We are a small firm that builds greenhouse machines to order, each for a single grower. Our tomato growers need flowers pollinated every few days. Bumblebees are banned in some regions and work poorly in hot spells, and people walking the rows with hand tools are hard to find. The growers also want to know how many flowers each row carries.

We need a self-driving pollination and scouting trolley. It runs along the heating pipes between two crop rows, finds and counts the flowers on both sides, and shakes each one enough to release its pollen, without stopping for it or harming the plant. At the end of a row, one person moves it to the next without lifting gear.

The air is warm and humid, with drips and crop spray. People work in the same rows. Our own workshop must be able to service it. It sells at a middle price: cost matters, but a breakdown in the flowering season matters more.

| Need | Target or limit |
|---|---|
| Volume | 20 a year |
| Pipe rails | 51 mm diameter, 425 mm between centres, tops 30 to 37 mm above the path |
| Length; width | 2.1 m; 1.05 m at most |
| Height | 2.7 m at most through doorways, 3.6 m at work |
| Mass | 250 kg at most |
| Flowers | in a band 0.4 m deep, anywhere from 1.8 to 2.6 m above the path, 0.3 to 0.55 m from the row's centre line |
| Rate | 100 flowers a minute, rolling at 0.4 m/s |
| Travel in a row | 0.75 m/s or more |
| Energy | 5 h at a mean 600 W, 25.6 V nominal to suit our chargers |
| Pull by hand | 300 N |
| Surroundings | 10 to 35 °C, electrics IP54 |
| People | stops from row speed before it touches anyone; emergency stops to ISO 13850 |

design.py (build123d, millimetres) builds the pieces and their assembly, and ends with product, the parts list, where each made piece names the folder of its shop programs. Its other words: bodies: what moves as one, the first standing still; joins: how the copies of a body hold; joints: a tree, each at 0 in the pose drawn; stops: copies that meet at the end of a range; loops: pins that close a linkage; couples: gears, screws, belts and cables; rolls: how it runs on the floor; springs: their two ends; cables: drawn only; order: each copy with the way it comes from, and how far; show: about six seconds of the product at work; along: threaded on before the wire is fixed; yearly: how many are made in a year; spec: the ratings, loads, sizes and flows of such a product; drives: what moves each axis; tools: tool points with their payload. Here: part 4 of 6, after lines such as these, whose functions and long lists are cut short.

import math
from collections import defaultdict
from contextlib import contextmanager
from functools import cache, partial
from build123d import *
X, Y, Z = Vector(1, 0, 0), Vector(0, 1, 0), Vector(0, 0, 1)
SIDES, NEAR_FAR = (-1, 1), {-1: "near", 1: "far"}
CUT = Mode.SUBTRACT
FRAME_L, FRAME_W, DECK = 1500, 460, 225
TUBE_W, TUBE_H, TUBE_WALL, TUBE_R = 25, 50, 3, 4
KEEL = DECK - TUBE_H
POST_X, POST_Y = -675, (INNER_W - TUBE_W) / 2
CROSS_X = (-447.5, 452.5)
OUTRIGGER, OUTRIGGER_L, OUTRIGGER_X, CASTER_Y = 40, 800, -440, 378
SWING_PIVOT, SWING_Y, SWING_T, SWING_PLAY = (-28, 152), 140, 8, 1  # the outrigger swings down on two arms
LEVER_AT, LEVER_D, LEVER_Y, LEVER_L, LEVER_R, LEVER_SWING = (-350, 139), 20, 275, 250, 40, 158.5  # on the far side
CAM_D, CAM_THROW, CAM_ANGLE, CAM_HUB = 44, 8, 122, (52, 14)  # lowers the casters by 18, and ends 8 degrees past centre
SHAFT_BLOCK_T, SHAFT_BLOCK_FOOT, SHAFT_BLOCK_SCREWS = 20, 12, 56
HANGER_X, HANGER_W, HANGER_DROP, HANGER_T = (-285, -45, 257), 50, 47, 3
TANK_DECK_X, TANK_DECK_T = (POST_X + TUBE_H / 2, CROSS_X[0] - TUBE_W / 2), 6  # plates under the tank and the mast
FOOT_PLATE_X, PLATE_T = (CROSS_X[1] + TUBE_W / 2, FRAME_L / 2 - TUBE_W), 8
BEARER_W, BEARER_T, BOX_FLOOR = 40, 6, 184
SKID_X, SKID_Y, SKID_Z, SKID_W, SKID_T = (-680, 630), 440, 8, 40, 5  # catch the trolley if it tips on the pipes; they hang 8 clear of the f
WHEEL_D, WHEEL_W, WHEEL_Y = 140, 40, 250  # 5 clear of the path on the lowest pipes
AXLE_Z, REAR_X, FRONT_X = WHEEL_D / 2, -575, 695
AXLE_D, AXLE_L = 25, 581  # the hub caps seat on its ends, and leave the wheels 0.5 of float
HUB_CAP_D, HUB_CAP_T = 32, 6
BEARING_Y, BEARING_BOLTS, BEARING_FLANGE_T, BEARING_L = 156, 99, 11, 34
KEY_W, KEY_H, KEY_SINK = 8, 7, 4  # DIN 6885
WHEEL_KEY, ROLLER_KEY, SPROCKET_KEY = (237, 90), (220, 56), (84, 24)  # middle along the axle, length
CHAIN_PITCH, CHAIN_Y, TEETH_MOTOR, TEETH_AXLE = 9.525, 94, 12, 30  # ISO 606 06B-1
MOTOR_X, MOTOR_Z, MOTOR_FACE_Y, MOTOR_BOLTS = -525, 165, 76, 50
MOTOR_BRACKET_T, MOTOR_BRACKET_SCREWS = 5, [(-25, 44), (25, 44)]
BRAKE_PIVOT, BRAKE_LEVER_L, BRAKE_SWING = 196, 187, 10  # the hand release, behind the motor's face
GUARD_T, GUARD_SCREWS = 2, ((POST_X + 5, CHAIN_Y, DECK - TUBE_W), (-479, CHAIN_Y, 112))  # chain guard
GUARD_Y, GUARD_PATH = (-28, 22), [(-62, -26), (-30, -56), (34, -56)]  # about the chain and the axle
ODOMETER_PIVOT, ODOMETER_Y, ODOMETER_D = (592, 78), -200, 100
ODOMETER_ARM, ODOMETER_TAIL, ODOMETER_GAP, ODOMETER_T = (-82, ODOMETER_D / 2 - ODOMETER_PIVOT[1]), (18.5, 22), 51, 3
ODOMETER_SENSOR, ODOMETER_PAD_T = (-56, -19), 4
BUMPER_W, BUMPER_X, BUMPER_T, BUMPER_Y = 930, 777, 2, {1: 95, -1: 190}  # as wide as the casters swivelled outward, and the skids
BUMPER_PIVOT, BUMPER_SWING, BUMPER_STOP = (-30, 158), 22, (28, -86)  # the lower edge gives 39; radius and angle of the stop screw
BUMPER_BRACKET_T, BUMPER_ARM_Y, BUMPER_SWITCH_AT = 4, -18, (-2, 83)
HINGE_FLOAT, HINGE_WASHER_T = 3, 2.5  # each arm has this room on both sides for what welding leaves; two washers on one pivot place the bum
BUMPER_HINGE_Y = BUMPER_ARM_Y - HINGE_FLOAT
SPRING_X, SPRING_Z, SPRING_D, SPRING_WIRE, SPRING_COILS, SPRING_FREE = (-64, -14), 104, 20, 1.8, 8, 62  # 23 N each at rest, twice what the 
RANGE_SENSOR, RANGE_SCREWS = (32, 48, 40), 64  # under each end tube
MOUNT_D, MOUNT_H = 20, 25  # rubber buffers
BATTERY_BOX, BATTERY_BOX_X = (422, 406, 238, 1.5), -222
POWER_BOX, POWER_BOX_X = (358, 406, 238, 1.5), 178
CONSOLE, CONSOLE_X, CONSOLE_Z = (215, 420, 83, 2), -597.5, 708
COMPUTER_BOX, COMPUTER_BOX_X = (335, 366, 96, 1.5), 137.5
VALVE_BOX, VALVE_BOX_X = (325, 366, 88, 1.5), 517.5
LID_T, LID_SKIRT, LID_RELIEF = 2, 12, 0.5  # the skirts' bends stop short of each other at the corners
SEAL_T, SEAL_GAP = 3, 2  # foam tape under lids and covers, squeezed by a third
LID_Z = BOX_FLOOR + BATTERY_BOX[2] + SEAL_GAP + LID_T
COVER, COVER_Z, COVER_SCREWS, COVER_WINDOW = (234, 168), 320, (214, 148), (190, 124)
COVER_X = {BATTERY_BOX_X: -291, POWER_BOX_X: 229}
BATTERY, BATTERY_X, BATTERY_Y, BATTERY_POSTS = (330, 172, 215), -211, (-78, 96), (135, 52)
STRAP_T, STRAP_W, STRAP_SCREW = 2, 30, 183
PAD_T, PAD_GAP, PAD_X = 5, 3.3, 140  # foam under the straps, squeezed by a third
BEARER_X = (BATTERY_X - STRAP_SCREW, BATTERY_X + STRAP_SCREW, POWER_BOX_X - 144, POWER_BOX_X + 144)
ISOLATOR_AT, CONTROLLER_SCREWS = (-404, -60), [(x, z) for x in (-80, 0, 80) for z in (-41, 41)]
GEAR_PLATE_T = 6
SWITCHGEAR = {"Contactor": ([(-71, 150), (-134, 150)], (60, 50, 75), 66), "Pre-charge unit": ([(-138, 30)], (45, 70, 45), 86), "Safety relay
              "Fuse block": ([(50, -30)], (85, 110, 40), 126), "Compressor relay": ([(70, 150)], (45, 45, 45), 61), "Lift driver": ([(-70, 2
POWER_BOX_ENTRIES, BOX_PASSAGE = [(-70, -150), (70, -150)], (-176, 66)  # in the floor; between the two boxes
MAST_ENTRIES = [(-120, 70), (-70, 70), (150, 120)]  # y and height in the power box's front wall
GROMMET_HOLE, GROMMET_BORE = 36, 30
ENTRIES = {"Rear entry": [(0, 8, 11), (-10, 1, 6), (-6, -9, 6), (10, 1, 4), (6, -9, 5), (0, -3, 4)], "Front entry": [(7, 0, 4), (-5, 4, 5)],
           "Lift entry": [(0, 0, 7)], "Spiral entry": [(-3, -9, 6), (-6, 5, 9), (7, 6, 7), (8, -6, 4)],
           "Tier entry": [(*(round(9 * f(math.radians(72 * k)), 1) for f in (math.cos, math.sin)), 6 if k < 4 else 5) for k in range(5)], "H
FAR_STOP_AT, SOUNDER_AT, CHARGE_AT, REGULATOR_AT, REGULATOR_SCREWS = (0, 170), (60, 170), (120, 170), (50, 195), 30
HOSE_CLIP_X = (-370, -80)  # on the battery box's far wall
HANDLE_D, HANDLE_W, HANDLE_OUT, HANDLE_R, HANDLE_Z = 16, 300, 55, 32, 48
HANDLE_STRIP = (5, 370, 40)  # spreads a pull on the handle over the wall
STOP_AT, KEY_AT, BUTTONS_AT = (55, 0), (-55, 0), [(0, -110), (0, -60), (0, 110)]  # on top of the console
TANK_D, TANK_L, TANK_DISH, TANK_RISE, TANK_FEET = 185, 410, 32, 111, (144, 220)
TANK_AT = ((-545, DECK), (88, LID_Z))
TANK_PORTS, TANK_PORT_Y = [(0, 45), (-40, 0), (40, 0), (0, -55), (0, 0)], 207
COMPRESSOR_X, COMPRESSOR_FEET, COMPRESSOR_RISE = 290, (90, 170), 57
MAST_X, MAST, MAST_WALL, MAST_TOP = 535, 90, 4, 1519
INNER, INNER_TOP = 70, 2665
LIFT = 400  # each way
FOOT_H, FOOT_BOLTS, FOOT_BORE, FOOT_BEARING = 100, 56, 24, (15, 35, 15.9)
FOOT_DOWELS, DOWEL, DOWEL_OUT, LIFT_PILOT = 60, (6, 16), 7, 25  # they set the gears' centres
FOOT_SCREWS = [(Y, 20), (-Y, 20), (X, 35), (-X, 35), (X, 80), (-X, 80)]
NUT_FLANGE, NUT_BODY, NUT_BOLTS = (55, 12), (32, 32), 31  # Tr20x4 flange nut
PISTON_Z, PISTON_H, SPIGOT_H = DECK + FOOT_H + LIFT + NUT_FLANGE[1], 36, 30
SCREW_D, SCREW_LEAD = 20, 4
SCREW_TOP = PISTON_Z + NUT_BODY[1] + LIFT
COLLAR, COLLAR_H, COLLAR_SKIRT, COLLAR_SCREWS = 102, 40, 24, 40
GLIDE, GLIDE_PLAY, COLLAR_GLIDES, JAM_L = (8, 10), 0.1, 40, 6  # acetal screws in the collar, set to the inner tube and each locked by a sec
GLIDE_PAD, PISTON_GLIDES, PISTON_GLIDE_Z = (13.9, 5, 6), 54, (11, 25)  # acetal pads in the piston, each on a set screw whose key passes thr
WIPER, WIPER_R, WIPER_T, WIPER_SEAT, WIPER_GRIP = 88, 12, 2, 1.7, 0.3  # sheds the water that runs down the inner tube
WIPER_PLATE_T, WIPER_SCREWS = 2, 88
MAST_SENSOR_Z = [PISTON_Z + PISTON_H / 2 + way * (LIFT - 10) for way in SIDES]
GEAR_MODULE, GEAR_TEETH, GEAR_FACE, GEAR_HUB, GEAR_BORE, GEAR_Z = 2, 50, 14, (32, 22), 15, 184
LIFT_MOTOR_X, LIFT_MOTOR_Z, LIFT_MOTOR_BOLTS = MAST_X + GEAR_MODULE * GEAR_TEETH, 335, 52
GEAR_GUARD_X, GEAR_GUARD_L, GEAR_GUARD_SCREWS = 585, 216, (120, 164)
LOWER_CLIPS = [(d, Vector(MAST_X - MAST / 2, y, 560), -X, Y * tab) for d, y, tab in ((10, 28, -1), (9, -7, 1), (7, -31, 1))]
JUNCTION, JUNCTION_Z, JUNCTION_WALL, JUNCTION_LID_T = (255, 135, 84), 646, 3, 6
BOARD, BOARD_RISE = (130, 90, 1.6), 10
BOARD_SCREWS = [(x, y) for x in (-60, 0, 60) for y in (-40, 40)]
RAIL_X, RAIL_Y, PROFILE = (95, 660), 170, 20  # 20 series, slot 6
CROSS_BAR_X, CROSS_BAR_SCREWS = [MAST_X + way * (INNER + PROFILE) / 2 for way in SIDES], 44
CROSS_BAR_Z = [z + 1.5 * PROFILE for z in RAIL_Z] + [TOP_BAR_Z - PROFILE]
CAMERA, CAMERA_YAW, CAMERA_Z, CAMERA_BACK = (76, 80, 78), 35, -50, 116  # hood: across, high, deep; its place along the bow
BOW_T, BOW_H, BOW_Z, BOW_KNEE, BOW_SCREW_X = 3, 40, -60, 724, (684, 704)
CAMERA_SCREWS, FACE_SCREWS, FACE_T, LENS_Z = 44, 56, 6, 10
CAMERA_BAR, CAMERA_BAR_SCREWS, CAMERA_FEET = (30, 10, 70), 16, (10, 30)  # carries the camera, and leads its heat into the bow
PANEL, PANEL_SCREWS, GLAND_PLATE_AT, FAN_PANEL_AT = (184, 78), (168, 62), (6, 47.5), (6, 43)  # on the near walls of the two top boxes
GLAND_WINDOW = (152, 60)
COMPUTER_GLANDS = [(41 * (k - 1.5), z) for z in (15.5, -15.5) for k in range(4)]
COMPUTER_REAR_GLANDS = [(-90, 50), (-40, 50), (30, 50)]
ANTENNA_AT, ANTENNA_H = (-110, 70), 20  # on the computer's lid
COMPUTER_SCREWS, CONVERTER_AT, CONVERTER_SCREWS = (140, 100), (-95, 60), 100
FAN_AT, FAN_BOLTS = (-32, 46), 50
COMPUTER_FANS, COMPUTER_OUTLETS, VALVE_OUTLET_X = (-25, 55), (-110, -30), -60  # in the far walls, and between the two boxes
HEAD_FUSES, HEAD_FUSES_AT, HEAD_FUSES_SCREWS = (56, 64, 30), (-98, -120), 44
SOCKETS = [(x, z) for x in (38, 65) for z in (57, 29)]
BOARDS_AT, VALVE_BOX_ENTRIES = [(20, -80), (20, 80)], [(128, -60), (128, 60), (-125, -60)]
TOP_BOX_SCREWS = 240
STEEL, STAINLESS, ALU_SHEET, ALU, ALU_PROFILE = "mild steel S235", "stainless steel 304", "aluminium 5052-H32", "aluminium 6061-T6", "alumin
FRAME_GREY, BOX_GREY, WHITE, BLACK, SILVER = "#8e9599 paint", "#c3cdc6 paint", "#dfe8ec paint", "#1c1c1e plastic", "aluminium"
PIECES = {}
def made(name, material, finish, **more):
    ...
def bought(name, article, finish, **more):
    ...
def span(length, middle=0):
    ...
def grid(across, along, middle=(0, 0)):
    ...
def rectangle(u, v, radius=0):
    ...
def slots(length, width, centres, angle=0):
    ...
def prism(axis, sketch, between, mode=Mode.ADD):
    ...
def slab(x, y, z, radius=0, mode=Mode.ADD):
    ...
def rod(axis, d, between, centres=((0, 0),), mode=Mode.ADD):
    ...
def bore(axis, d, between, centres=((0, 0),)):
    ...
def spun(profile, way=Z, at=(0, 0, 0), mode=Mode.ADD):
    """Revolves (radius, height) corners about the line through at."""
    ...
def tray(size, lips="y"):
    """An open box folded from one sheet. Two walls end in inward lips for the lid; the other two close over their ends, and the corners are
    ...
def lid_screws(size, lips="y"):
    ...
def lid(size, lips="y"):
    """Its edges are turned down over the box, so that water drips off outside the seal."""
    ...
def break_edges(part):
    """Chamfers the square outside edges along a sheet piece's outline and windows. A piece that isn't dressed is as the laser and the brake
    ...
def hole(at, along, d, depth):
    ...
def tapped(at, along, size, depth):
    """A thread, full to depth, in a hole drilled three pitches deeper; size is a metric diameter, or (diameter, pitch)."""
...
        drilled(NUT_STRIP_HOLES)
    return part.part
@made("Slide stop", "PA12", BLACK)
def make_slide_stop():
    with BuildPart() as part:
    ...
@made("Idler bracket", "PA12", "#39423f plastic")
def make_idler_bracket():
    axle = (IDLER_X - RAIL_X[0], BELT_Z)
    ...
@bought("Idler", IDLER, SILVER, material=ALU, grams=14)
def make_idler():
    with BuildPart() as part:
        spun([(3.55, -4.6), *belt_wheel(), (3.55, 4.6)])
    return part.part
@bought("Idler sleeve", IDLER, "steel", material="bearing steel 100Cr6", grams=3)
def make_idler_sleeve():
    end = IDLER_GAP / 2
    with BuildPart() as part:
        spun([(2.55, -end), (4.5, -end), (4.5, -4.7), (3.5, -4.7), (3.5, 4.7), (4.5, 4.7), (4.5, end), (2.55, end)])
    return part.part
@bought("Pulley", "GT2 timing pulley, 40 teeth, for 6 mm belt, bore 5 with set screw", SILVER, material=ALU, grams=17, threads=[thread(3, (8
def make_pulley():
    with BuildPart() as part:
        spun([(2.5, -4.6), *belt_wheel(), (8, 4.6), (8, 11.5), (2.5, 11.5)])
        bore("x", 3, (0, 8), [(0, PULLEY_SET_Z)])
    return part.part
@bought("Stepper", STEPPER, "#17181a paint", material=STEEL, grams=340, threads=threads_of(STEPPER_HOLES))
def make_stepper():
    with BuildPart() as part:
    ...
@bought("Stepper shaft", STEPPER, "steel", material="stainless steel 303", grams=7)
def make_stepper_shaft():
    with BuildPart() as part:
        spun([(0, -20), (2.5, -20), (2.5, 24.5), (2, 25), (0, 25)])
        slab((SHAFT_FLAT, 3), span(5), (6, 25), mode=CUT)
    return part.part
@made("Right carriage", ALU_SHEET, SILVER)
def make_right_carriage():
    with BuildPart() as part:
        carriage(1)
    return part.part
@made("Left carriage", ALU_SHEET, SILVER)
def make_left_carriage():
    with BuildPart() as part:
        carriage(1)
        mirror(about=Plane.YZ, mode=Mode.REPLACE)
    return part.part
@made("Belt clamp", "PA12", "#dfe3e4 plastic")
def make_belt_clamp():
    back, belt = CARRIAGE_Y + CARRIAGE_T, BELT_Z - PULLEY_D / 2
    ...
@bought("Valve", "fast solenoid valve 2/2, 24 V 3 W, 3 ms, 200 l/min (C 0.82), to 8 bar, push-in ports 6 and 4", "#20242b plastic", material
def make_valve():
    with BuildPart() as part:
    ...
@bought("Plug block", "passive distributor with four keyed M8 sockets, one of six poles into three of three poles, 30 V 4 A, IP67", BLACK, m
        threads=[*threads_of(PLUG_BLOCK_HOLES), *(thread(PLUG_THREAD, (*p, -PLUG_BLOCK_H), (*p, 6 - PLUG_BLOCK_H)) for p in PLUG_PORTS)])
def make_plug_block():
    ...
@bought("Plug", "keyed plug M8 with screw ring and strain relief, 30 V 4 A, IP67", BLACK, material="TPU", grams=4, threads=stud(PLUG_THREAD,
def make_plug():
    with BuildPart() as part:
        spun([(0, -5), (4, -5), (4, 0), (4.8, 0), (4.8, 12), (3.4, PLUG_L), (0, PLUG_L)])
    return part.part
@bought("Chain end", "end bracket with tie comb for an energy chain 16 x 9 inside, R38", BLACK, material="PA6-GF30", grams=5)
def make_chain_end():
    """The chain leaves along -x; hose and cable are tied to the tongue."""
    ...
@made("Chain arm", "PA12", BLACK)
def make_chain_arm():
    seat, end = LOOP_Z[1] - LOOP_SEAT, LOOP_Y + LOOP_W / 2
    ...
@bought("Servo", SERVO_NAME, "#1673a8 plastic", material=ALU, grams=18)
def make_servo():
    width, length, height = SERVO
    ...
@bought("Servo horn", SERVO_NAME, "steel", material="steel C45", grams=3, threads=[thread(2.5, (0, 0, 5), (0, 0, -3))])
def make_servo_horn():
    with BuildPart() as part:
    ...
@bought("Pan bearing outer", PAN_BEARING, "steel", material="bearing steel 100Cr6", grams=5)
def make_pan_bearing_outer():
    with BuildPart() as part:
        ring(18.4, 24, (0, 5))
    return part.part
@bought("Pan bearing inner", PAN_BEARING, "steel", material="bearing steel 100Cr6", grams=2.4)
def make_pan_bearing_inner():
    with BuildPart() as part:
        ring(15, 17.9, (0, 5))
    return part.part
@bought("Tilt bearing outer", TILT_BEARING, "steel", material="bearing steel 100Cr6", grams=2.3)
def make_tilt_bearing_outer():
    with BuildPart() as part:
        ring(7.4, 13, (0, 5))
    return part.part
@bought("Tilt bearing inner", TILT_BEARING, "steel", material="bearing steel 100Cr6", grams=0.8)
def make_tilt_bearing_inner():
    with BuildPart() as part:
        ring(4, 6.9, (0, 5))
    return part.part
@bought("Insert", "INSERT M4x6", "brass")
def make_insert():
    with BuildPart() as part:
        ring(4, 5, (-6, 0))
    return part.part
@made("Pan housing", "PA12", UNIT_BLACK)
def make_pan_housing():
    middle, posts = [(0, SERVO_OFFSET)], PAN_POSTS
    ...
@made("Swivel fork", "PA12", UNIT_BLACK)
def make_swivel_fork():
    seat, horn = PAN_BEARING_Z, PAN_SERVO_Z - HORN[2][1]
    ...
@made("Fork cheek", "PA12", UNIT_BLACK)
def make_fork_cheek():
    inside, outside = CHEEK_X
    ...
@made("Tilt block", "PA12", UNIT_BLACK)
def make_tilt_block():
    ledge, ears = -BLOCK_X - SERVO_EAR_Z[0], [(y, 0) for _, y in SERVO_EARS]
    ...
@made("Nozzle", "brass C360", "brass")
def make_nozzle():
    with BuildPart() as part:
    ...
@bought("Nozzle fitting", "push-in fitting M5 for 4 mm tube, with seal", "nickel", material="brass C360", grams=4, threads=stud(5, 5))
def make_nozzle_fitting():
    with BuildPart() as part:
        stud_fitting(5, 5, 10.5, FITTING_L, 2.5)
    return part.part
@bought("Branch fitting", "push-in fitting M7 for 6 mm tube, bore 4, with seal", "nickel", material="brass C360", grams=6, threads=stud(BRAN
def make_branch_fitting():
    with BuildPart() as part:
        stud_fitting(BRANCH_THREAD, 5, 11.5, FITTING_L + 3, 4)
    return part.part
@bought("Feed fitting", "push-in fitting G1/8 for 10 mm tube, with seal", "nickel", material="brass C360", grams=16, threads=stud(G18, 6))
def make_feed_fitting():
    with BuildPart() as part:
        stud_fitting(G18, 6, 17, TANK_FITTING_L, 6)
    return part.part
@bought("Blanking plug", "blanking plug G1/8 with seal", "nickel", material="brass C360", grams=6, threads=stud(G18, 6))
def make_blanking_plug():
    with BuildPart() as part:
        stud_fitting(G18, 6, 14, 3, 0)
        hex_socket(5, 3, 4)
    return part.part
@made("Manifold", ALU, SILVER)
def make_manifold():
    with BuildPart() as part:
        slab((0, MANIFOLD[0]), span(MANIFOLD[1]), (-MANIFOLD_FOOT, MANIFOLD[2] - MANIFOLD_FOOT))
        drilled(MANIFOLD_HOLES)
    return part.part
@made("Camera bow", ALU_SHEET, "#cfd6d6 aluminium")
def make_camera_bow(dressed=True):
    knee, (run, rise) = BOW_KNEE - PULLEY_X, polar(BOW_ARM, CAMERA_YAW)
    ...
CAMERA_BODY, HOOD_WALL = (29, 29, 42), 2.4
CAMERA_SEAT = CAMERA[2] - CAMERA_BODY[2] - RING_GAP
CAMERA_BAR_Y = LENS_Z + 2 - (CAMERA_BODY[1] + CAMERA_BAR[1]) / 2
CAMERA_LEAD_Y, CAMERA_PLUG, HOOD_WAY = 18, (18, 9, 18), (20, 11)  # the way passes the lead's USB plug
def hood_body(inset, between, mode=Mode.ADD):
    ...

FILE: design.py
@made("Camera hood", "PA12", "#155c4c plastic")
def make_camera_hood():
    depth, mounts, posts = CAMERA[2], [(x, BOW_Z - CAMERA_Z) for x in span(CAMERA_SCREWS)], [(x, -14) for x in span(FACE_SCREWS)]
    with BuildPart() as part:
        hood_body(0, (0, depth))
        hood_body(HOOD_WALL, (HOOD_WALL, depth), CUT)
        rod("z", 9, (0, 14), mounts)
        bore("z", 2.8, (0, 12), mounts)
        rod("z", 8, (HOOD_WALL + 0.1, depth), posts)
        bore("z", 2.3, (depth - 12, depth), posts)
        slab(span(CAMERA_BAR[0] + 0.6), span(CAMERA_BAR[1] + 0.6, CAMERA_BAR_Y), (0, HOOD_WALL), mode=CUT)
        prism("z", slots(*HOOD_WAY, [(0, CAMERA_LEAD_Y)]), (0, HOOD_WALL), CUT)
    return part.part


@bought("Hood grommet", "slit oval grommet, hole 20 x 11, for a 6 mm lead", "black rubber", material="rubber EPDM", grams=1)
def make_hood_grommet():
    with BuildPart() as part:
        for more, between in ((3, (-1.5, 0)), (0, (0, HOOD_WALL)), (3, (HOOD_WALL, HOOD_WALL + 1.5))):
            prism("z", slots(HOOD_WAY[0] + more, HOOD_WAY[1] + more, [(0, 0)]), between)
        bore("z", CAMERA_LEAD_D + 0.2, span(10))
    return part.part


CAMERA_BAR_HOLES = [*(tapped((x, 0, 0), Z, 4, 10) for x in span(CAMERA_BAR_SCREWS)), *(hole((0, -CAMERA_BAR[1] / 2, CAMERA_SEAT + z), Y, 3.4, CAMERA_BAR[1] + 2) for z in CAMERA_FEET)]


@made("Camera bar", ALU, SILVER)
def make_camera_bar():
    with BuildPart() as part:
        slab(span(CAMERA_BAR[0]), span(CAMERA_BAR[1]), (0, CAMERA_BAR[2]))
        drilled(CAMERA_BAR_HOLES)
    return part.part


@made("Camera face", "PA12", "#7b8088 plastic")
def make_camera_face():
    posts = [(x, -14) for x in span(FACE_SCREWS)]
    with BuildPart() as part:
        slab(span(CAMERA[0]), span(CAMERA[1]), (0, FACE_T), 14)
        chamfer(part.edges().group_by(Axis.Z)[-1], 3.5)
        spun([(0, 0), (12.3, 0), (12.3, 2), (17, FACE_T), (0, FACE_T)], Z, (0, LENS_Z + 2, 0), CUT)
        bore("z", 3.2, (0, FACE_T), posts)
        bore("z", 6.2, (3, FACE_T), posts)
    return part.part


CAMERA_HOLES = [tapped((0, -CAMERA_BODY[1] / 2, z), Y, 3, 5) for z in CAMERA_FEET]


@bought("Camera", "global-shutter colour camera 29 x 29, USB 3 with screw-lock plug, 5 V 3 W, with sealed M12 lens", "#0e0f12 plastic", material=ALU, grams=85, threads=threads_of(CAMERA_HOLES))
def make_camera():
    width, height, depth = CAMERA_BODY
    with BuildPart() as part:
        slab(span(width), span(height), (0, depth), 1)
        spun([(0, depth), (12, depth), (12, depth + 9), (9.5, depth + 9), (8, depth + 7), (0, depth + 8)])
        slab(span(CAMERA_PLUG[0]), span(CAMERA_PLUG[1], CAMERA_LEAD_Y - LENS_Z - 2), (-CAMERA_PLUG[2], 0), 2)
        drilled(CAMERA_HOLES)
    return part.part


@bought("Lens ring", "ORING 24x2", "black rubber", material="rubber EPDM")
def make_lens_ring():
    with BuildPart() as part:
        Torus(13, 1)
    return part.part


# ---------------------------------------------------------------- Top boxes
def top_box(size):
    t = size[3]
    tray(size, "x")
    bore("z", SEALED_HOLE, (size[2] - t, size[2]), lid_screws(size, "x"))
    bore("z", 5.5, (0, t), grid(TOP_BOX_SCREWS, 2 * RAIL_Y))


def air_ways(axis, wall, places):
    """Openings for a fan or an outlet, each behind a filter."""
    for u in places:
        bore(axis, 54, span(6, wall), [(u, FAN_AT[1])])
        bore(axis, 4.5, span(6, wall), grid(FAN_BOLTS, FAN_BOLTS, (u, FAN_AT[1])))


@made("Computer box", ALU_SHEET, BOX_GREY)
def make_computer_box(dressed=True):
    near = span(6, -COMPUTER_BOX[1] / 2)
    with BuildPart() as part:
        top_box(COMPUTER_BOX)
        air_ways("y", COMPUTER_BOX[1] / 2, COMPUTER_FANS)  # 40 m3/h along the computer's fins: 60 W and the sun warm it by 7 K
        air_ways("x", COMPUTER_BOX[0] / 2, COMPUTER_OUTLETS)
        prism("y", rectangle(*(span(size, middle) for size, middle in zip(GLAND_WINDOW, GLAND_PLATE_AT)), 4), near, CUT)
        bore("y", SEALED_HOLE, near, grid(*PANEL_SCREWS, GLAND_PLATE_AT))
        bore("x", GLAND_HOLE, span(6, -COMPUTER_BOX[0] / 2), COMPUTER_REAR_GLANDS)
        bore("z", 4.5, (0, COMPUTER_BOX[3]), grid(*COMPUTER_SCREWS, (20, 50)))
        if dressed:
            break_edges(part)
    return part.part


@made("Gland plate", ALU_SHEET, BOX_GREY)
def make_gland_plate():
    with BuildPart() as part:
        slab(span(PANEL[0]), span(PANEL[1]), (0, LID_T), 3)
        bore("z", 4.5, (0, LID_T), grid(*PANEL_SCREWS))
        bore("z", SPLIT_HOLE, (0, LID_T), COMPUTER_GLANDS)
    return part.part


@made("Fan panel", ALU_SHEET, SILVER)
def make_fan_panel():
    """Backs the valve box's wall where fan and sockets sit; drawn about the foot of that wall."""
    with BuildPart() as part:
        prism("y", rectangle(*(span(size, middle) for size, middle in zip(PANEL, FAN_PANEL_AT)), 3), (0, LID_T))
        air_ways("y", 0, FAN_AT[:1])
        bore("y", GLAND_HOLE, (0, LID_T), SOCKETS)
        bore("y", 4.5, (0, LID_T), grid(*PANEL_SCREWS, FAN_PANEL_AT))
    return part.part


BOARD_POST, BOARD_POSTS = 4.2, [(u + x, v + y) for u, v in BOARDS_AT for x, y in BOARD_SCREWS]
VALVE_BOX_UNITS = [(x, v) for (x, y), spacing in ((CONVERTER_AT, CONVERTER_SCREWS), (HEAD_FUSES_AT, HEAD_FUSES_SCREWS)) for v in span(spacing, y)]


@made("Valve box", ALU_SHEET, BOX_GREY)
def make_valve_box(dressed=True):
    near, floor = span(6, -VALVE_BOX[1] / 2), (0, VALVE_BOX[3])
    with BuildPart() as part:
        top_box(VALVE_BOX)
        bore("y", GLAND_HOLE, near, SOCKETS)
        bore("y", 4.5, near, grid(*PANEL_SCREWS, FAN_PANEL_AT))
        air_ways("y", -VALVE_BOX[1] / 2, FAN_AT[:1])
        air_ways("y", VALVE_BOX[1] / 2, [VALVE_OUTLET_X])
        bore("z", GROMMET_HOLE, floor, VALVE_BOX_ENTRIES)
        bore("z", BOARD_POST, floor, BOARD_POSTS)
        bore("z", 4.5, floor, VALVE_BOX_UNITS)
        if dressed:
            break_edges(part)
    return part.part


@made("Computer lid", ALU_SHEET, BOX_GREY)
def make_computer_lid(dressed=True):
    with BuildPart() as part:
        lid(COMPUTER_BOX, "x")
        bore("z", GLAND_HOLE, (0, LID_T), [ANTENNA_AT])
        if dressed:
            break_edges(part)
    return part.part


@made("Valve lid", ALU_SHEET, BOX_GREY)
def make_valve_lid(dressed=True):
    with BuildPart() as part:
        lid(VALVE_BOX, "x")
        if dressed:
            break_edges(part)
    return part.part


COMPUTER_HOLES = [tapped((x, y, 0), Z, 4, 8) for x, y in grid(*COMPUTER_SCREWS)]


@bought("Computer", "fanless vision computer with GPU module, eight camera ports, two fan outputs, two RS-485 ports, Ethernet and a radio with SMA socket, own converter 24 V 60 W", "#2c2f33 paint", material=ALU, grams=1900, threads=threads_of(COMPUTER_HOLES))
def make_computer():
    with BuildPart() as part:
        slab(span(200), span(150), (0, 50), 4)
        prism("z", slots(140, 4, [(x, 0) for x in range(-90, 91, 15)], 90), (50, 68))
        drilled(COMPUTER_HOLES)
    return part.part


CONVERTER_HOLES = [tapped((0, y, 0), Z, 4, 8) for y in span(CONVERTER_SCREWS)]


@bought("Converter", "DC converter 24 V to 7.4 V, 30 A, sealed", SILVER, material=ALU, grams=420, threads=threads_of(CONVERTER_HOLES))
def make_converter():
    with BuildPart() as part:
        slab(span(70), span(120), (0, 24), 3)
        prism("z", slots(110, 3, [(x, 0) for x in range(-30, 31, 10)], 90), (24, 34))
        drilled(CONVERTER_HOLES)
    return part.part


HEAD_FUSES_HOLES = [tapped((0, y, 0), Z, 4, 8) for y in span(HEAD_FUSES_SCREWS)]


@bought("Head fuse block", "covered blade fuse block, two banks of 3 ways, 32 V 60 A, with negative bus", BLACK, material="PC V0", grams=110, threads=threads_of(HEAD_FUSES_HOLES))
def make_head_fuse_block():
    length, width, height = HEAD_FUSES
    with BuildPart() as part:
        slab(span(length), span(width), (0, height - 10), 3)
        slab(span(length - 6), span(width - 10), (height - 10, height), 2)
        drilled(HEAD_FUSES_HOLES)
    return part.part


@bought("Board post", f"STANDOFF M3x{BOARD_RISE}", "zinc steel")
def make_board_post():
    with BuildPart() as part:
        ring(3, BOARD_POST, (0, BOARD_RISE))
    return part.part


FAN_DEPTH, FILTER_T = 25, 8


@bought("Fan", "fan 60 x 25, 24 V 2 W, IP55, with M4 inserts", BLACK, material="PBT-GF30", grams=65, threads=[thread(4, (x, y, 0), (x, y, -10)) for x, y in grid(FAN_BOLTS, FAN_BOLTS)])
def make_fan():
    with BuildPart() as part:
        slab(span(60), span(60), (-FAN_DEPTH, 0), 4)
        bore("z", 56, (-FAN_DEPTH, 0))
        rod("z", 26, (-FAN_DEPTH, -2))
        for k in range(4):
            prism("z", slots(58, 3, [(0, 0)], 45 * k), (-FAN_DEPTH, -6))
        bore("z", 4, (-FAN_DEPTH, 0), grid(FAN_BOLTS, FAN_BOLTS))
    return part.part


@bought("Fan filter", "louvred grille with filter mat and gasket for a 60 mm fan, IP54", "#9b9d92 plastic", material="ABS", grams=14)
def make_fan_filter():
    with BuildPart() as part:
        slab(span(66), span(66), (0, FILTER_T), 4)
        prism("z", slots(40, 4, [(0, y) for y in range(-21, 22, 7)]), (0, FILTER_T), CUT)
        bore("z", 4.5, (0, FILTER_T), grid(FAN_BOLTS, FAN_BOLTS))
    return part.part


# ---------------------------------------------------------------- Where each copy sits, in the order of assembly
AT, BODIES, BODY, STEPS = defaultdict(list), defaultdict(list), ["chassis"], [[]]
JOINS, JOINTS, COUPLES, STOPS, DRIVES, TOOLS, LOOPS, SPRINGS = [], [], [], [], [], [], [], []


def pose(at, z=Z, x=None):
    return Plane(at, x_dir=x or (Y if abs(z.X) > 0.9 else X), z_dir=z).location


def copy(piece, place, body=None):
    AT[piece].append(place)
    name = f"{piece}-{len(AT[piece])}"
    BODIES[body or BODY[-1]].append(name)
    return name


def step(names, way=None, travel=60, path=None, **more):
    moves = {"path": [list(move) for move in path]} if path else {"from": list(way), "travel": travel} if way else {}
    STEPS[-1].append({"put": names, **moves, **more})
    return names


def put(piece, place, way=None, travel=60, body=None, **more):
    return step([copy(piece, place, body)], way, travel, **more)[0]


def put_all(piece, places, way, travel=60, body=None, **more):
    return step([copy(piece, place, body) for place in places], way, travel, **more)

def fasten(kind, size, seats, way, body=None, **more):
    """Standard screws or nuts, seated at seats, which come on from way. Those in metal threads go in with medium thread locker."""
    sizes = size if isinstance(size, tuple) else (size,)
    designation = "M" * (kind != "Tapping screw") + "x".join(f"{v:g}" for v in sizes)
    PIECES[f"{kind} {designation}"] = {"bought": f"{STANDARD[kind]} {designation}", "finish": "stainless steel", "material": STAINLESS}
    return put_all(f"{kind} {designation}", [pose(seat, way) for seat in seats], way, sizes[-1] + 6, body, **more)


def join(kind, name, *others):
    JOINS.extend([name, other, kind] for other in others)


def joint(name, kind, on, at, axis, **more):
    JOINTS.append({"name": name, "type": kind, "on": on, "moves": name, "at": list(at), "axis": list(axis), **more})


@contextmanager
def bench(name, way, travel=100, **more):
    """What is put inside is built aside, and then goes on as one."""
    STEPS.append([])
    yield
    group = {"group": name, "steps": STEPS.pop()}
    STEPS[-1].append(group)
    step(["@" + name], way, travel, **more)


@contextmanager
def body(name):
    BODY.append(name)
    yield
    BODY.pop()


def on(place, points, z=0):
    """Points of a piece's own sketch, in the product."""
    return [(place * Pos(*p, z)).position for p in points]


def slot_nuts(seats, face, along, travel):
    """Slid in from the profile's end, the farthest first."""
    for seat in sorted(seats, key=along.dot):
        put("Slot nut", pose(seat, face, along), along, travel)


def through_wall(piece, nut, seats, way, wall, opening):
    put_all(piece, [pose(seat, way) for seat in seats], way, 50)
    put_all(nut, [pose(seat - way * wall, -way) for seat in seats], None, path=[way * (-44 if nut == "Panel nut" else -26), opening * 120])


def sealed_nuts(box, seats, way):
    join("crimp", box, *put_all("Sealed nut", [pose(seat, way) for seat in seats], way, 20))  # upset behind the wall


def shoulder_screws(d, grip, seats, way):
    name = f"Shoulder screw M{d}x{grip}"
    PIECES[name] = {"bought": f"shoulder screw DIN 923 M{d} x {grip}", "finish": "stainless steel", "material": STAINLESS, "threads": [thread(d, (0, 0, 0), (0, 0, -SHOULDER[d][3]), True)]}
    return put_all(name, [pose(seat, way) for seat in seats], way, 24)


def rivet_nuts(wall, seats, way):
    join("crimp", wall, *put_all("Rivet nut", [pose(seat, way) for seat in seats], way, 20))  # upset behind the wall


def washered(length, seats, way):
    fasten("Washer", 5, seats, way)
    fasten("Button screw", (5, length), [seat + way * WASHER_T[5] for seat in seats], way)


def clip(d, seat, way, tab):
    """Takes the weight of a line of the spiral off its ends."""
    PIECES[f"Cable clip {d}"] = {"bought": f"rubber-lined P-clip for {d} mm, hole M4", "finish": "stainless steel", "material": STAINLESS, "grams": 6}
    put(f"Cable clip {d}", pose(seat, way, tab), way, 20)
    fasten("Button screw", (4, 6), [seat + tab * CLIP_SCREW + way * CLIP_T], way)


def cable_entry(name, box, seats, way):
    sizes = ", ".join(f"{d:g}" for _, _, d in ENTRIES[name])
    PIECES[name] = {"bought": f"split cable entry for a 36 mm hole, with inserts for {sizes} mm, IP65", "finish": "black rubber", "material": "rubber EPDM", "grams": 12}
    join("press", box, *put_all(name, [pose(seat, way) for seat in seats], way, 15))


def seal(name, cover, place):
    """place: the cover's underside."""
    PIECES[name] = {"bought": f"self-adhesive closed-cell EPDM foam tape, {SEAL_T} thick", "finish": "black rubber", "material": "foam"}
    join("glue", cover, put(name, place, -place.z_axis.direction, 30))


def upright_plate(at, y, t):
    """For a flat piece drawn in x and z about at, with its middle plane at y."""
    return pose((at[0], y + t / 2, at[1]), -Y, X)


def bumper_frame(end, side=0):
    return pose((end * BUMPER_X, side * BUMPER_Y[end], 0), Z, X * end)


def weld_chassis():
    middle, across = DECK - TUBE_H / 2, lambda x, z: pose((x, 0, z), Z, Y)
    sides = [put("Side tube", pose((0, side * (FRAME_W - TUBE_W) / 2, middle), Z, X * -side), Y * side) for side in SIDES]
    ends = {end: put("End tube", pose((end * (FRAME_L - TUBE_W) / 2, 0, middle), Z, Y * end), X * end) for end in SIDES}
    cross = [put("Cross tube", across(x, middle), Z) for x in CROSS_X]
    beam = put("Post beam", across(POST_X, DECK - TUBE_W / 2), Z)
    bearers = put_all("Bearer", [across(x, BOX_FLOOR - BEARER_T / 2) for x in BEARER_X], Z)
    deck, foot = put("Tank deck", Pos(TANK_DECK_MID, 0, DECK), Z), put("Foot plate", Pos(FOOT_PLATE_MID, 0, DECK), Z)
    for name in (*ends.values(), *cross, beam, *bearers, deck, foot):
        join("weld", name, *sides)  # MIG
    join("weld", deck, beam, cross[0])
    join("weld", foot, cross[1], ends[1])
    join("weld", deck, put("Guard lug", Pos(GUARD_SCREWS[1]), -Z))
    for side, tube in zip(SIDES, sides):
        plate = lambda x: upright_plate((x, AXLE_Z), side * (BEARING_Y + PLATE_T / 2), PLATE_T)
        join("weld", put("Rear axle plate", plate(REAR_X), -Z), deck, cross[0])
        join("weld", put("Front axle plate", plate(FRONT_X), -Z), foot, ends[1])
        join("weld", tube, *put_all("Cable hanger", [pose((x, side * (FRAME_W / 2 - 6), KEEL), Z, X * -side) for x in HANGER_X], -Z))
        join("weld", bearers[1], put("Arm lug", upright_plate(SWING_PIVOT, side * (SWING_Y + SWING_PLAY + SWING_T), SWING_T), -Z))
        for end in SIDES:
            join("weld", ends[end], put("Bumper bracket", bumper_frame(end, side), -Z))
    join("weld", "Rear axle plate-1", put("Cable tray", Pos(), -Y))
    for side, tube in zip(SIDES, sides):
        for x in SKID_X:
            arm = put("Skid arm", pose((x, side * FRAME_W / 2, 0), Z, X * side), Y * side)
            join("weld", arm, tube, put("Skid shoe", Pos(x, side * SKID_Y, SKID_Z), -Z))
    pad = put("Odometer pad", Pos(ODOMETER_PIVOT[0], ODOMETER_Y, KEEL), -Z)
    join("weld", pad, sides[0], put("Odometer post", Pos(ODOMETER_PIVOT[0], ODOMETER_Y, ODOMETER_PIVOT[1]), -Z))
    posts = [put("Post", pose((POST_X, side * POST_Y, DECK), Z, X * -side), Z) for side in SIDES]
    join("weld", beam, *posts)
    join("weld", put("Console", Pos(CONSOLE_X, 0, CONSOLE_Z), Z), *posts)


def fit_tank(index, under, fittings):
    x, z = TANK_AT[index]
    with bench(f"tank {index + 1}", Z, 150):
        put("Tank", Pos(x, 0, z + TANK_RISE))
        for (u, v), (fitting, outlet) in zip(TANK_PORTS, fittings):
            put(fitting, pose((x + u, TANK_PORT_Y, z + TANK_RISE + v), Y, outlet), Y, 20)
    fasten("Cap screw", (6, under + 8), on(Pos(x, 0, z - under), grid(*TANK_FEET)), -Z)


def fit_axle(name, x):
    along = lambda y, way=Y: pose((x, y, AXLE_Z), way, Z)
    key_at = lambda y: pose((x, y, AXLE_Z + AXLE_D / 2 - KEY_SINK), Z, Y)
    joint(name, "hinge", "chassis", (x, 0, AXLE_Z), Y)
    with bench(name, -Z, 120):
        put("Axle", along(0), body=name)
        if name == "travel":
            put("Sprocket key", key_at(SPROCKET_KEY[0]), Z, 15, name)
            put("Axle sprocket", along(CHAIN_Y, -Y), Y, 260, name)
            fasten("Set screw", (6, 10), on(along(CHAIN_Y, -Y), [(0, AXLE_FIT / 2 + 10)], 14), -X, name)
        for side in SIDES:
            seat = pose((x, side * BEARING_Y, AXLE_Z), Y * -side, X * side)
            step([copy("Bearing housing", seat), copy("Bearing insert", seat, name)], Y * side, 180)
            fasten("Set screw", (6, 5), on(seat, [(0, AXLE_FIT / 2 + 5)], BEARING_SET_Z), Z, name)
    for side in SIDES:
        out, bolts = Y * side, lambda y: [Vector(u, side * y, AXLE_Z) for u in span(BEARING_BOLTS, x)]
        fasten("Hex bolt", (10, 35), bolts(BEARING_Y + PLATE_T), out)
        fasten("Lock nut", 10, bolts(BEARING_Y - BEARING_FLANGE_T), -out)
        with body(name):
            piece, (middle, _) = ("Wheel key", WHEEL_KEY) if name == "travel" else ("Roller key", ROLLER_KEY)
            put(piece, key_at(side * middle), Z, 15)
            put("Pipe roller", along(side * BEARING_Y, out), out, 140)
            hub = along(side * WHEEL_Y, out)
            if name == "travel":
                put("Rear wheel", hub, out)
            else:  # each front wheel turns by itself, so that the trolley can swing about them
                wheel = f"{NEAR_FAR[side]} front wheel"
                step([copy("Wheel sleeve", hub), copy("Front wheel", hub, wheel), copy("Front tyre", hub, wheel)], out)
                joint(wheel, "hinge", name, hub.position, Y)
            put("Hub cap", along(side * AXLE_L / 2, out), out)
            fasten("Countersunk screw", (8, 25), [Vector(x, side * (AXLE_L / 2 + HUB_CAP_T), AXLE_Z)], out)


def fit_drive():
    rivet_nuts("Post beam-1", GUARD_SCREWS[:1], -Z)
    face = pose((MOTOR_X, MOTOR_FACE_Y, MOTOR_Z), Y, Z)
    yoke = face * Pos(0, 0, -BRAKE_PIVOT)
    with bench("drive unit", -Z, 200):
        put("Motor bracket", Pos(MOTOR_X, MOTOR_FACE_Y, MOTOR_Z))
        *motor, lever = step([copy("Drive motor", face), copy("Drive shaft", face, "drive motor"), copy("Brake lever", yoke, "brake release")], -Y)
        fasten("Cap screw", (6, 16), on(face, grid(MOTOR_BOLTS, MOTOR_BOLTS), MOTOR_BRACKET_T), Y)
        seat = pose((MOTOR_X, CHAIN_Y, MOTOR_Z), Y, Z)
        put("Motor sprocket", seat, Y, body="drive motor")
        fasten("Set screw", (5, 6), on(seat, [(0, 7 + 6)], 11), X, "drive motor")
    fasten("Cap screw", (6, 12), on(Pos(MOTOR_X, MOTOR_FACE_Y, DECK - TANK_DECK_T - MOTOR_BRACKET_T), MOTOR_BRACKET_SCREWS), -Z)
    fit_axle("travel", REAR_X)
    chain = put("Chain", Pos(REAR_X, CHAIN_Y, AXLE_Z), in_place="wound")
    with bench("chain guard", -Z, 200):
        guard = put("Chain guard", Pos(REAR_X, CHAIN_Y, AXLE_Z))
        for cheek, side, y in zip(("Inner cheek", "Outer cheek"), SIDES, GUARD_Y):
            join("weld", guard, put(cheek, pose((REAR_X, CHAIN_Y + y + GUARD_T * (side > 0), AXLE_Z), -Y, X), Y * side))
    fasten("Button screw", (5, 12), [Vector(p) - Z * GUARD_T for p in GUARD_SCREWS], -Z)
    joint("drive motor", "hinge", "chassis", face.position, Y)
    joint("brake release", "hinge", "chassis", yoke.position, Z, range=[0, BRAKE_SWING], holds_by=[motor[0], lever])
    STOPS.extend({"joint": "brake release", "at": at, "between": [lever, motor[0]]} for at in (0, BRAKE_SWING))
    COUPLES.append({"follows": "drive motor", "drive": "travel", "between": ["Motor sprocket-1", "Axle sprocket-1"], "belt": chain})
    DRIVES.append({"joint": "travel", "by": motor, "rated": 20, "peak": 40, "speed": 1080, "brake": True})  # 8.5 N m x 30 / 12 x 0.95; 0.85 m/s on the rollers


def fit_casters():
    """Thrown over, the lever sets the rear of the trolley on its casters, with the driven wheels 12 off the floor; it is then steered by the handle."""
    axis, beside = Vector(LEVER_AT[0], 0, LEVER_AT[1]), (FRAME_W - TUBE_W) / 2
    for side, tube in zip(SIDES, ("Side tube-1", "Side tube-2")):
        screws = lambda z: [Vector(x, side * beside, z) for x in span(SHAFT_BLOCK_SCREWS, axis.X)]
        rivet_nuts(tube, screws(KEEL), -Z)
        put("Shaft block", upright_plate(LEVER_AT, side * beside, SHAFT_BLOCK_T), -Z)
        fasten("Cap screw", (5, 25), screws(KEEL - SHAFT_BLOCK_FOOT), -Z)
    joint("outrigger", "hinge", "chassis", (SWING_PIVOT[0], 0, SWING_PIVOT[1]), -Y)
    with bench("outrigger", -Z, 200), body("outrigger"):
        tube = put("Outrigger", pose((OUTRIGGER_X, 0, KEEL - OUTRIGGER / 2), Z, Y))
        join("weld", tube, *put_all("Swing arm", [upright_plate(SWING_PIVOT, side * SWING_Y, SWING_T) for side in SIDES], X))
        for side in SIDES:
            top, name = Vector(OUTRIGGER_X, side * CASTER_Y, KEEL - OUTRIGGER), f"{NEAR_FAR[side]} caster"
            axle = top + Vector(CASTER_AXLE[0], 0, CASTER_AXLE[1])
            step([copy("Caster stem", Pos(top)), copy("Caster fork", Pos(top), name), copy("Caster wheel", pose(axle, Y), name + " wheel")], -Z)
            fasten("Lock nut", 10, [top + Z * TUBE_WALL], Z, path=[Z * 50])
            join("snap", tube, put("Hole cap", Pos(top + Z * OUTRIGGER), Z, 10))
            joint(name, "hinge", "outrigger", top, Z)
            joint(name + " wheel", "hinge", name, axle, Y)
    for side in SIDES:
        shoulder_screws(8, SWING_T + 2 * SWING_PLAY, [Vector(SWING_PIVOT[0], side * (SWING_Y + SWING_PLAY + SWING_T / 2), SWING_PIVOT[1])], Y * -side)
    with body("caster lever"):
        cams = [put("Eccentric", pose(axis + CAM_WAY * CAM_THROW + Y * side * CAM_Y, Y * side, CAM_WAY), None, path=[Y * -side * 20, Z * -100]) for side in SIDES]
        with bench("caster lever", Y, FRAME_W + 20):
            lever = put("Caster lever", Pos(axis))
            join("press", lever, put("Lever grip", pose(axis + Vector(LEVER_L, LEVER_Y), X), X, 110))
        for cam, side in zip(cams, SIDES):
            join("press", put("Spring pin", pose(axis + Y * side * (CAM_Y - CAM_HUB[1] / 2), CAM_WAY, Y), -CAM_WAY, 45), cam, lever)  # it springs open in its hole
    joint("caster lever", "hinge", "chassis", axis, -Y, range=[0, LEVER_SWING])  # its weight keeps the casters up, and the trolley's keeps them down
    LOOPS.append({"between": ["outrigger", "caster lever"], "type": "slot", "at": list(axis + CAM_WAY * CAM_THROW), "axis": list(Y), "along": list(X)})
    STOPS.extend([{"joint": "caster lever", "at": 0, "between": [tube, "Side tube-1"]}, {"joint": "caster lever", "at": LEVER_SWING, "between": [lever, tube]}])


def fit_odometer():
    pivot = Vector(ODOMETER_PIVOT[0], ODOMETER_Y, ODOMETER_PIVOT[1])
    arm = lambda y: pose(pivot + Y * y, -Y, X)
    near, far, pins = arm(-ODOMETER_GAP / 2), arm(ODOMETER_GAP / 2 + ODOMETER_T), [(0, 0), ODOMETER_TAIL, ODOMETER_ARM]
    hub = on(arm(0), [ODOMETER_ARM])[0]
    with body("odometer arm"):
        put("Odometer bush", pose(on(near, pins)[0], Y), -Y)
        with bench("odometer", -Z, 150):
            put("Odometer arm", near)
            tail = put("Odometer bush", pose(on(near, pins)[1], Y), Y)
            step([copy("Odometer sleeve", pose(hub, Y)), copy("Odometer wheel", pose(hub, Y), "odometer wheel")], Y)
            put("Odometer arm", far, Y)
            fasten("Hex bolt", (8, 70), on(far, pins[1:]), Y)
            fasten("Lock nut", 8, on(near, pins[1:], ODOMETER_T), -Y)
            put("Odometer sensor", pose(on(far, [ODOMETER_SENSOR])[0], Y), Y, 15)
        fasten("Hex bolt", (8, 70), on(near, pins[:1], ODOMETER_T), -Y)
        fasten("Lock nut", 8, on(far, pins[:1]), Y)
    joint("odometer arm", "hinge", "chassis", pivot, Y, range=[0, 48], holds_by="load")  # its weight keeps the wheel on floor or pipe
    joint("odometer wheel", "hinge", "odometer arm", hub, Y)
    STOPS.extend([{"joint": "odometer arm", "at": 0, "between": [tail, "Odometer post-1"]}, {"joint": "odometer arm", "at": 48, "between": ["Odometer wheel-1", "Odometer pad-1"]}])


def fit_bumpers():
    for end, tube in zip(SIDES, ("End tube-1", "End tube-2")):
        out, across, name = X * end, Y * end, "front bumper" if end > 0 else "rear bumper"
        frames = [bumper_frame(end, side) for side in SIDES]
        pair = lambda x, y, z: [(frame * Pos(x, y, z)).position for frame in frames]
        hinge = lambda at, y=BUMPER_HINGE_Y: pair(at[0], y, at[1])
        fixed, moving = (pair(x, 0, SPRING_Z) for x in SPRING_X)
        put_all("Bumper switch", [pose(p, -across) for p in hinge(BUMPER_SWITCH_AT, BUMPER_HINGE_Y - BUMPER_BRACKET_T)], -across, 15)
        fasten("Cap screw", (8, 8), fixed, out)  # the heads centre the springs
        springs = put_all("Bumper spring", [pose(p, out) for p in fixed], out)
        with bench(name, out), body(name):
            blade = put("Bumper", bumper_frame(end))
            arms = put_all("Bumper arm", frames, -out)
            join("weld", blade, *arms)  # TIG
            fasten("Cap screw", (8, 8), moving, -out)
        for y in span(BUMPER_BRACKET_T + HINGE_FLOAT, BUMPER_ARM_Y + BUMPER_BRACKET_T / 2):
            put("Hinge washer", pose(hinge(BUMPER_PIVOT, y)[0], across), -out, 25)
        grip = BUMPER_BRACKET_T + 2 * HINGE_FLOAT
        shoulder_screws(6, grip, hinge(BUMPER_PIVOT), across)
        stop = shoulder_screws(6, grip, hinge(bumper_stop()), across)[0]
        joint(name, "hinge", "chassis", hinge(BUMPER_PIVOT)[0], across, range=[0, BUMPER_SWING])
        STOPS.extend({"joint": name, "at": at, "between": [arms[0], stop]} for at in (0, BUMPER_SWING))
        SPRINGS.extend({"copy": spring, "from": ["chassis", list(a)], "to": [name, list(b)]} for spring, a, b in zip(springs, fixed, moving))
        seat = pose((end * (FRAME_L - TUBE_W) / 2, 0, KEEL), Z, out)
        screws = lambda z: on(seat, [(0, y) for y in span(RANGE_SCREWS)], z)
        rivet_nuts(tube, screws(0), -Z)
        put("Range sensor", seat, -Z, 20)
        fasten("Button screw", (5, 16), screws(-RANGE_FOOT), -Z)


def fit_mast():
    foot, axis = Pos(MAST_X, 0, DECK), lambda z: Pos(MAST_X, 0, z)
    pads = lambda depth: [(axis(PISTON_Z).position + at, -way) for at, way in glide_seats(MAST - 2 * (MAST_WALL + GLIDE_PLAY + depth), PISTON_GLIDES, PISTON_GLIDE_Z)]
    glides = lambda length: [(axis(MAST_TOP).position + at, -way) for at, way in glide_seats(INNER + 2 * (GLIDE_PLAY + length), COLLAR_GLIDES, [COLLAR_TOP / 2] * 2)]
    with bench("mast", Z):  # lying on trestles, where the whole head is built onto it and run; a hoist then stands it on its dowel and diamond pin
        block = put("Foot block", foot)
        join("press", block, put("Dowel", foot * Pos(0, -FOOT_DOWELS / 2, -DOWEL_OUT), -Z, 20))
        join("press", block, put("Diamond pin", foot * Pos(0, FOOT_DOWELS / 2, 0), -Z, 20))  # with its lands square to the line between the two pins
        step([copy("Foot bearing outer", foot), copy("Foot bearing inner", foot, "lift screw")], -Z)  # shut in by the foot plate; the gear's screw clamps the inner ring
        join("press", block, put("Shaft seal", axis(DECK + FOOT_H - SEAL_SEAT), Z, 15))
        screw, nut = step([copy("Lead screw", foot, "lift screw"), copy("Lead nut", axis(PISTON_Z), "lift")], Z, 160)
        with body("lift"):
            put("Grease nipple", axis(PISTON_Z) * pose(GREASE_PORT["at"], Y), Y, 12)
            piston = put("Piston", axis(PISTON_Z), Z, 500)
            fasten("Cap screw", (5, 20), on(axis(PISTON_Z - 6), grid(NUT_BOLTS, NUT_BOLTS)), -Z)
            join("glue", piston, put("Magnet", pose(Vector(MAST_X, 0, PISTON_Z) + Vector(MAGNET_HOLE["at"]) + X * 3.2, -X), -X, 10))
            for seat, out in pads(GLIDE_PAD[2]):  # screwed home for the outer tube to pass, and backed out to it afterwards
                put("Pad screw", pose(seat, out), out, 20)
                put("Glide pad", pose(seat, out), out, 20)
        washer = put("End washer", axis(SCREW_TOP), Z, body="lift screw")
        fasten("Cap screw", (6, 16), [axis(SCREW_TOP + END_WASHER[2]).position], Z, "lift screw")
        with body("lift"):
            tube = put("Inner mast", axis(INNER_Z), Z, 450)
            for way in SIDES:
                rivet_nuts(tube, [Vector(MAST_X + way * INNER / 2, y, z) for y in span(CROSS_BAR_SCREWS) for z in CROSS_BAR_Z], X * way)
            for way in (X, -X, Y, -Y):
                fasten("Button screw", (5, 16), [Vector(MAST_X, 0, INNER_Z + SPIGOT_H / 2) + way * INNER / 2], way)
        put("Outer mast", foot, Z, INNER_TOP - DECK + 10)
        for way, z in FOOT_SCREWS:
            fasten("Button screw", (8, 16), [foot.position + way * MAST / 2 + Z * z], way)
        put("Collar", axis(MAST_TOP), Z, INNER_TOP - MAST_TOP + 40)
        for side in SIDES:
            fasten("Button screw", (4, 10), [Vector(x, side * COLLAR / 2, COLLAR_SCREW_Z) for x in span(COLLAR_SCREWS, MAST_X)], Y * side)
        for seat, out in glides(GLIDE[1]):
            put("Glide screw", pose(seat, out), out, 20)
            fasten("Set screw", (GLIDE[0], JAM_L), [seat + out * JAM_L], out)
        top = axis(MAST_TOP + COLLAR_TOP)
        put("Wiper", top * Pos(0, 0, -WIPER_SEAT), Z, INNER_TOP - MAST_TOP)
        put("Wiper plate", top, Z, INNER_TOP - MAST_TOP)
        fasten("Button screw", (4, 10), on(top, grid(WIPER_SCREWS, WIPER_SCREWS), WIPER_PLATE_T), Z)
        put_all("Hall sensor", [pose((MAST_X - MAST / 2, 0, z), -X) for z in MAST_SENSOR_Z], -X, 15)
        for place in LOWER_CLIPS:
            clip(*place)
        with body("lift"):
            fit_head()
    fasten("Cap screw", (10, 30), on(foot, grid(FOOT_BOLTS, FOOT_BOLTS), -PLATE_T), -Z)
    stand = Pos(LIFT_MOTOR_X, 0, DECK)
    mesh = Rot(0, 0, 180 / GEAR_TEETH)
    motor, _, shaft = step([copy("Lift motor", stand), copy("Lift motor cap", stand), copy("Lift shaft", stand * mesh, "lift motor")], Z)
    fasten("Cap screw", (6, 16), on(stand, grid(LIFT_MOTOR_BOLTS, LIFT_MOTOR_BOLTS), -PLATE_T), -Z)
    gears = []
    for name, place in (("lift screw", foot), ("lift motor", stand * mesh)):
        level = lambda z: place * Pos(0, 0, z - DECK)
        with body(name):
            put("Gear spacer", level(GEAR_Z + GEAR_HUB[1]), -Z)
            put("Gear key", place * pose((GEAR_BORE / 2 - 3, 0, SHAFT_KEY_Z), X, Z), place.x_axis.direction, 10)
            gears.append(put("Lift gear", level(GEAR_Z), -Z))
            put("End washer", level(GEAR_Z - END_WASHER[2]), -Z)
            fasten("Cap screw", (6, 16), [level(GEAR_Z - END_WASHER[2]).position], -Z)
        joint(name, "hinge", "chassis", place.position, Z)
    guard = Pos(GEAR_GUARD_X, 0, DECK - PLATE_T)
    put("Gear guard", guard, -Z)
    fasten("Button screw", (5, 10), on(guard, grid(*GEAR_GUARD_SCREWS), -GUARD_T), -Z)
    joint("lift", "slide", "chassis", (MAST_X, 0, PISTON_Z), Z, range=[-LIFT, LIFT])
    COUPLES.extend([{"follows": "lift screw", "drive": "lift", "ratio": -360 / SCREW_LEAD, "between": [screw, nut], "unit": True},
                    {"follows": "lift motor", "drive": "lift screw", "ratio": -1, "between": gears[::-1]}])
    STOPS.extend([{"joint": "lift", "at": -LIFT, "between": [nut, block]}, {"joint": "lift", "at": LIFT, "between": [nut, washer]}])
    DRIVES.append({"joint": "lift", "by": [motor, shaft], "rated": 1000, "peak": 1350, "speed": 26, "brake": False})  # 2.6 N m on a 4 mm lead at 33%; the screw locks itself


def lip_nuts(box, floor, size, lips="y"):
    sealed_nuts(box, on(floor, lid_screws(size, lips), size[2]), Z)


def deck_box_shell(piece, size, x):
    """Gives the box, its floor, and the underside of its side cover."""
    floor = Pos(x, 0, BOX_FLOOR)
    box, wall = put(piece, floor), pose((COVER_X[x], -size[1] / 2, COVER_Z), -Y, X)
    lip_nuts(box, floor, size)
    sealed_nuts(box, on(wall, grid(*COVER_SCREWS)), -Y)
    return box, floor, wall * Pos(0, 0, SEAL_GAP)


def sealed_lid(name, floor, size):
    place = floor * Pos(0, 0, size[2] + SEAL_GAP)
    seal(f"{name} seal", put(f"{name} lid", place), place)


def close_box(floor, size, lips="y"):
    fasten("Button screw", (4, 8), on(floor, lid_screws(size, lips), size[2] + SEAL_GAP + LID_T), Z)


HOSE_CLIPS = [(10, Vector(x, BATTERY_BOX[1] / 2 + SEAL_GAP, HOSE_Z), Y, Z) for x in HOSE_CLIP_X]


def fit_battery_box():
    with bench("battery box", Z):
        box, floor, wall = deck_box_shell("Battery box", BATTERY_BOX, BATTERY_BOX_X)
        sealed_nuts(box, [seat + tab * CLIP_SCREW - way * SEAL_GAP for _, seat, way, tab in HOSE_CLIPS], Y)
    for place in HOSE_CLIPS:
        clip(*place)
    seats = [Pos(BATTERY_X, y, BOX_FLOOR + BATTERY_BOX[3]) for y in BATTERY_Y]
    for n, (seat, turn) in enumerate(zip(seats, (0, 180)), 1):
        cell = seat * Rot(0, 0, turn)
        put("Battery", cell, Z, 260)
        with bench(f"strap {n}", Z, 260):
            join("glue", put("Battery strap", seat), *put_all("Battery pad", [seat * Pos(x, 0, BATTERY[2] + PAD_GAP) for x in span(2 * PAD_X)], -Z, 230))
        fasten("Cap screw", (6, 10), on(seat, [(x, 0) for x in span(2 * STRAP_SCREW)], STRAP_T), Z)
        for end, terminal in zip(SIDES, BATTERY_HOLES):
            post = cell * pose(terminal["at"], Z, X * -end)
            put("Main fuse" if end < 0 and not turn else "Cable lug", post, Z)
            head = on(post, [(0, 0)], 3)
            join("press", *fasten("Hex bolt", (8, 16), head, Z), put("Terminal cap", Pos(head[0]), Z))  # stretched over the head
    with bench("controller cover", -Y):
        seal("Cover seal", put("Controller cover", wall), wall)
        put("Drive controller", wall, Y)
        fasten("Button screw", (4, 8), on(wall, CONTROLLER_SCREWS, LID_T), -Y)
    fasten("Button screw", (4, 8), on(wall, grid(*COVER_SCREWS), LID_T), -Y)
    with bench("battery lid", Z):
        sealed_lid("Battery", floor, BATTERY_BOX)
        seat = Pos(*ISOLATOR_AT, LID_Z)
        step([copy("Isolator", seat), copy("Isolator key", seat)], Z)
        put("Panel nut", pose(seat.position - Z * LID_T, -Z), -Z)
    close_box(floor, BATTERY_BOX)


def fit_power_box():
    t, front = POWER_BOX[3], POWER_BOX_X + POWER_BOX[0] / 2
    with bench("power box", Z):
        box, floor, wall = deck_box_shell("Power box", POWER_BOX, POWER_BOX_X)
        for name, seat in zip(("Rear entry", "Front entry"), on(floor, POWER_BOX_ENTRIES)):
            cable_entry(name, box, [seat], Z)
        for name, (y, z) in zip(("Board entry", "Lift entry", "Spiral entry"), MAST_ENTRIES):
            cable_entry(name, box, [Vector(front - t, y, BOX_FLOOR + z)], X)
        put("Regulator", Pos(front, REGULATOR_AT[0], BOX_FLOOR + REGULATOR_AT[1]), X)
        fasten("Button screw", (5, 8), [Vector(front - t, y, BOX_FLOOR + REGULATOR_AT[1]) for y in span(REGULATOR_SCREWS, REGULATOR_AT[0])], -X)
    put("Wall grommet", pose((POWER_BOX_X - POWER_BOX[0] / 2 + t, BOX_PASSAGE[0], BOX_FLOOR + BOX_PASSAGE[1]), -X), path=[X * 20, Y * 40, Z * 220])
    plate = floor * Pos(0, 0, t)
    with bench("gear plate", None, path=[Y * -20, Z * 260]):
        put("Gear plate", plate)
        for name, (middles, _, _) in SWITCHGEAR.items():
            put_all(name, [plate * Pos(*middle, GEAR_PLATE_T) for middle in middles], Z)
            fasten("Cap screw", (4, 10), on(plate, switchgear_screws(name), GEAR_PLATE_T + FOOT_T), Z)
    fasten("Cap screw", (6, 14), [Vector(x, y, BOX_FLOOR + t + GEAR_PLATE_T) for x in BEARER_X[2:] for y in BATTERY_Y], Z)
    for piece, (x, z) in (("Stop button", FAR_STOP_AT), ("Sounder", SOUNDER_AT), ("Charge socket", CHARGE_AT)):
        through_wall(piece, "Panel nut", [Vector(POWER_BOX_X + x, POWER_BOX[1] / 2, BOX_FLOOR + z)], Y, t, Z)
    with bench("side cover", -Y):
        seal("Cover seal", put("Side cover", wall), wall)
    fasten("Button screw", (4, 8), on(wall, grid(*COVER_SCREWS), LID_T), -Y)
    with bench("air lid", Z):
        sealed_lid("Power", floor, POWER_BOX)
        fit_tank(1, LID_T, [("Relief valve", X), ("Tank fitting", -Z), ("Check valve", Z), ("Drain cock", X), ("Pressure sensor", X)])
        feet = lambda z: on(Pos(COMPRESSOR_X, 0, z), grid(*COMPRESSOR_FEET))
        put_all("Rubber mount", [Pos(p) for p in feet(LID_Z)], Z)
        fasten("Button screw", (6, 10), feet(LID_Z - LID_T), -Z)
        axis = Pos(COMPRESSOR_X, 0, LID_Z + MOUNT_H + COMPRESSOR_RISE)
        join("press", *step([copy("Compressor", axis), copy("Compressor cowl", axis)], Z))  # sold as one, with the cowl clipped on
        for side in SIDES:
            fasten("Lock nut", 6, [p for p in feet(LID_Z + MOUNT_H + 4) if p.Y * side > 0], Z, path=[Z * 10, Y * side * 120])
    close_box(floor, POWER_BOX)


def fit_console():
    floor, back = Pos(CONSOLE_X, 0, CONSOLE_Z), CONSOLE_X - CONSOLE[0] / 2
    lip_nuts("Console-1", floor, CONSOLE)
    put("Console grommet", Pos(POST_X, -POST_Y, CONSOLE_Z), Z, 15)
    for side in SIDES:
        put("Post grommet", pose((POST_X, side * (POST_Y - TUBE_W / 2), DECK + POST_EXIT), Y * side), Y * -side, 15)
    put("Handle", Pos(back, 0, CONSOLE_Z + HANDLE_Z), -X)
    put("Handle strip", Pos(back + CONSOLE[3] + HANDLE_STRIP[0] / 2, 0, CONSOLE_Z + HANDLE_Z), path=[X * 50, Z * 100])
    fasten("Cap screw", (8, 20), [Vector(back + CONSOLE[3] + HANDLE_STRIP[0], y, CONSOLE_Z + HANDLE_Z) for y in span(HANDLE_W)], X)
    with bench("console lid", Z):
        sealed_lid("Console", floor, CONSOLE)
        for piece, places in (("Stop button", [STOP_AT]), ("Key switch", [KEY_AT]), ("Push button", BUTTONS_AT)):
            through_wall(piece, "Panel nut", on(floor, places, CONSOLE[2] + SEAL_GAP + LID_T), Z, LID_T, -Z)
    close_box(floor, CONSOLE)


JUNCTION_AT = pose((MAST_X, -MAST / 2, JUNCTION_Z), -Y, X)
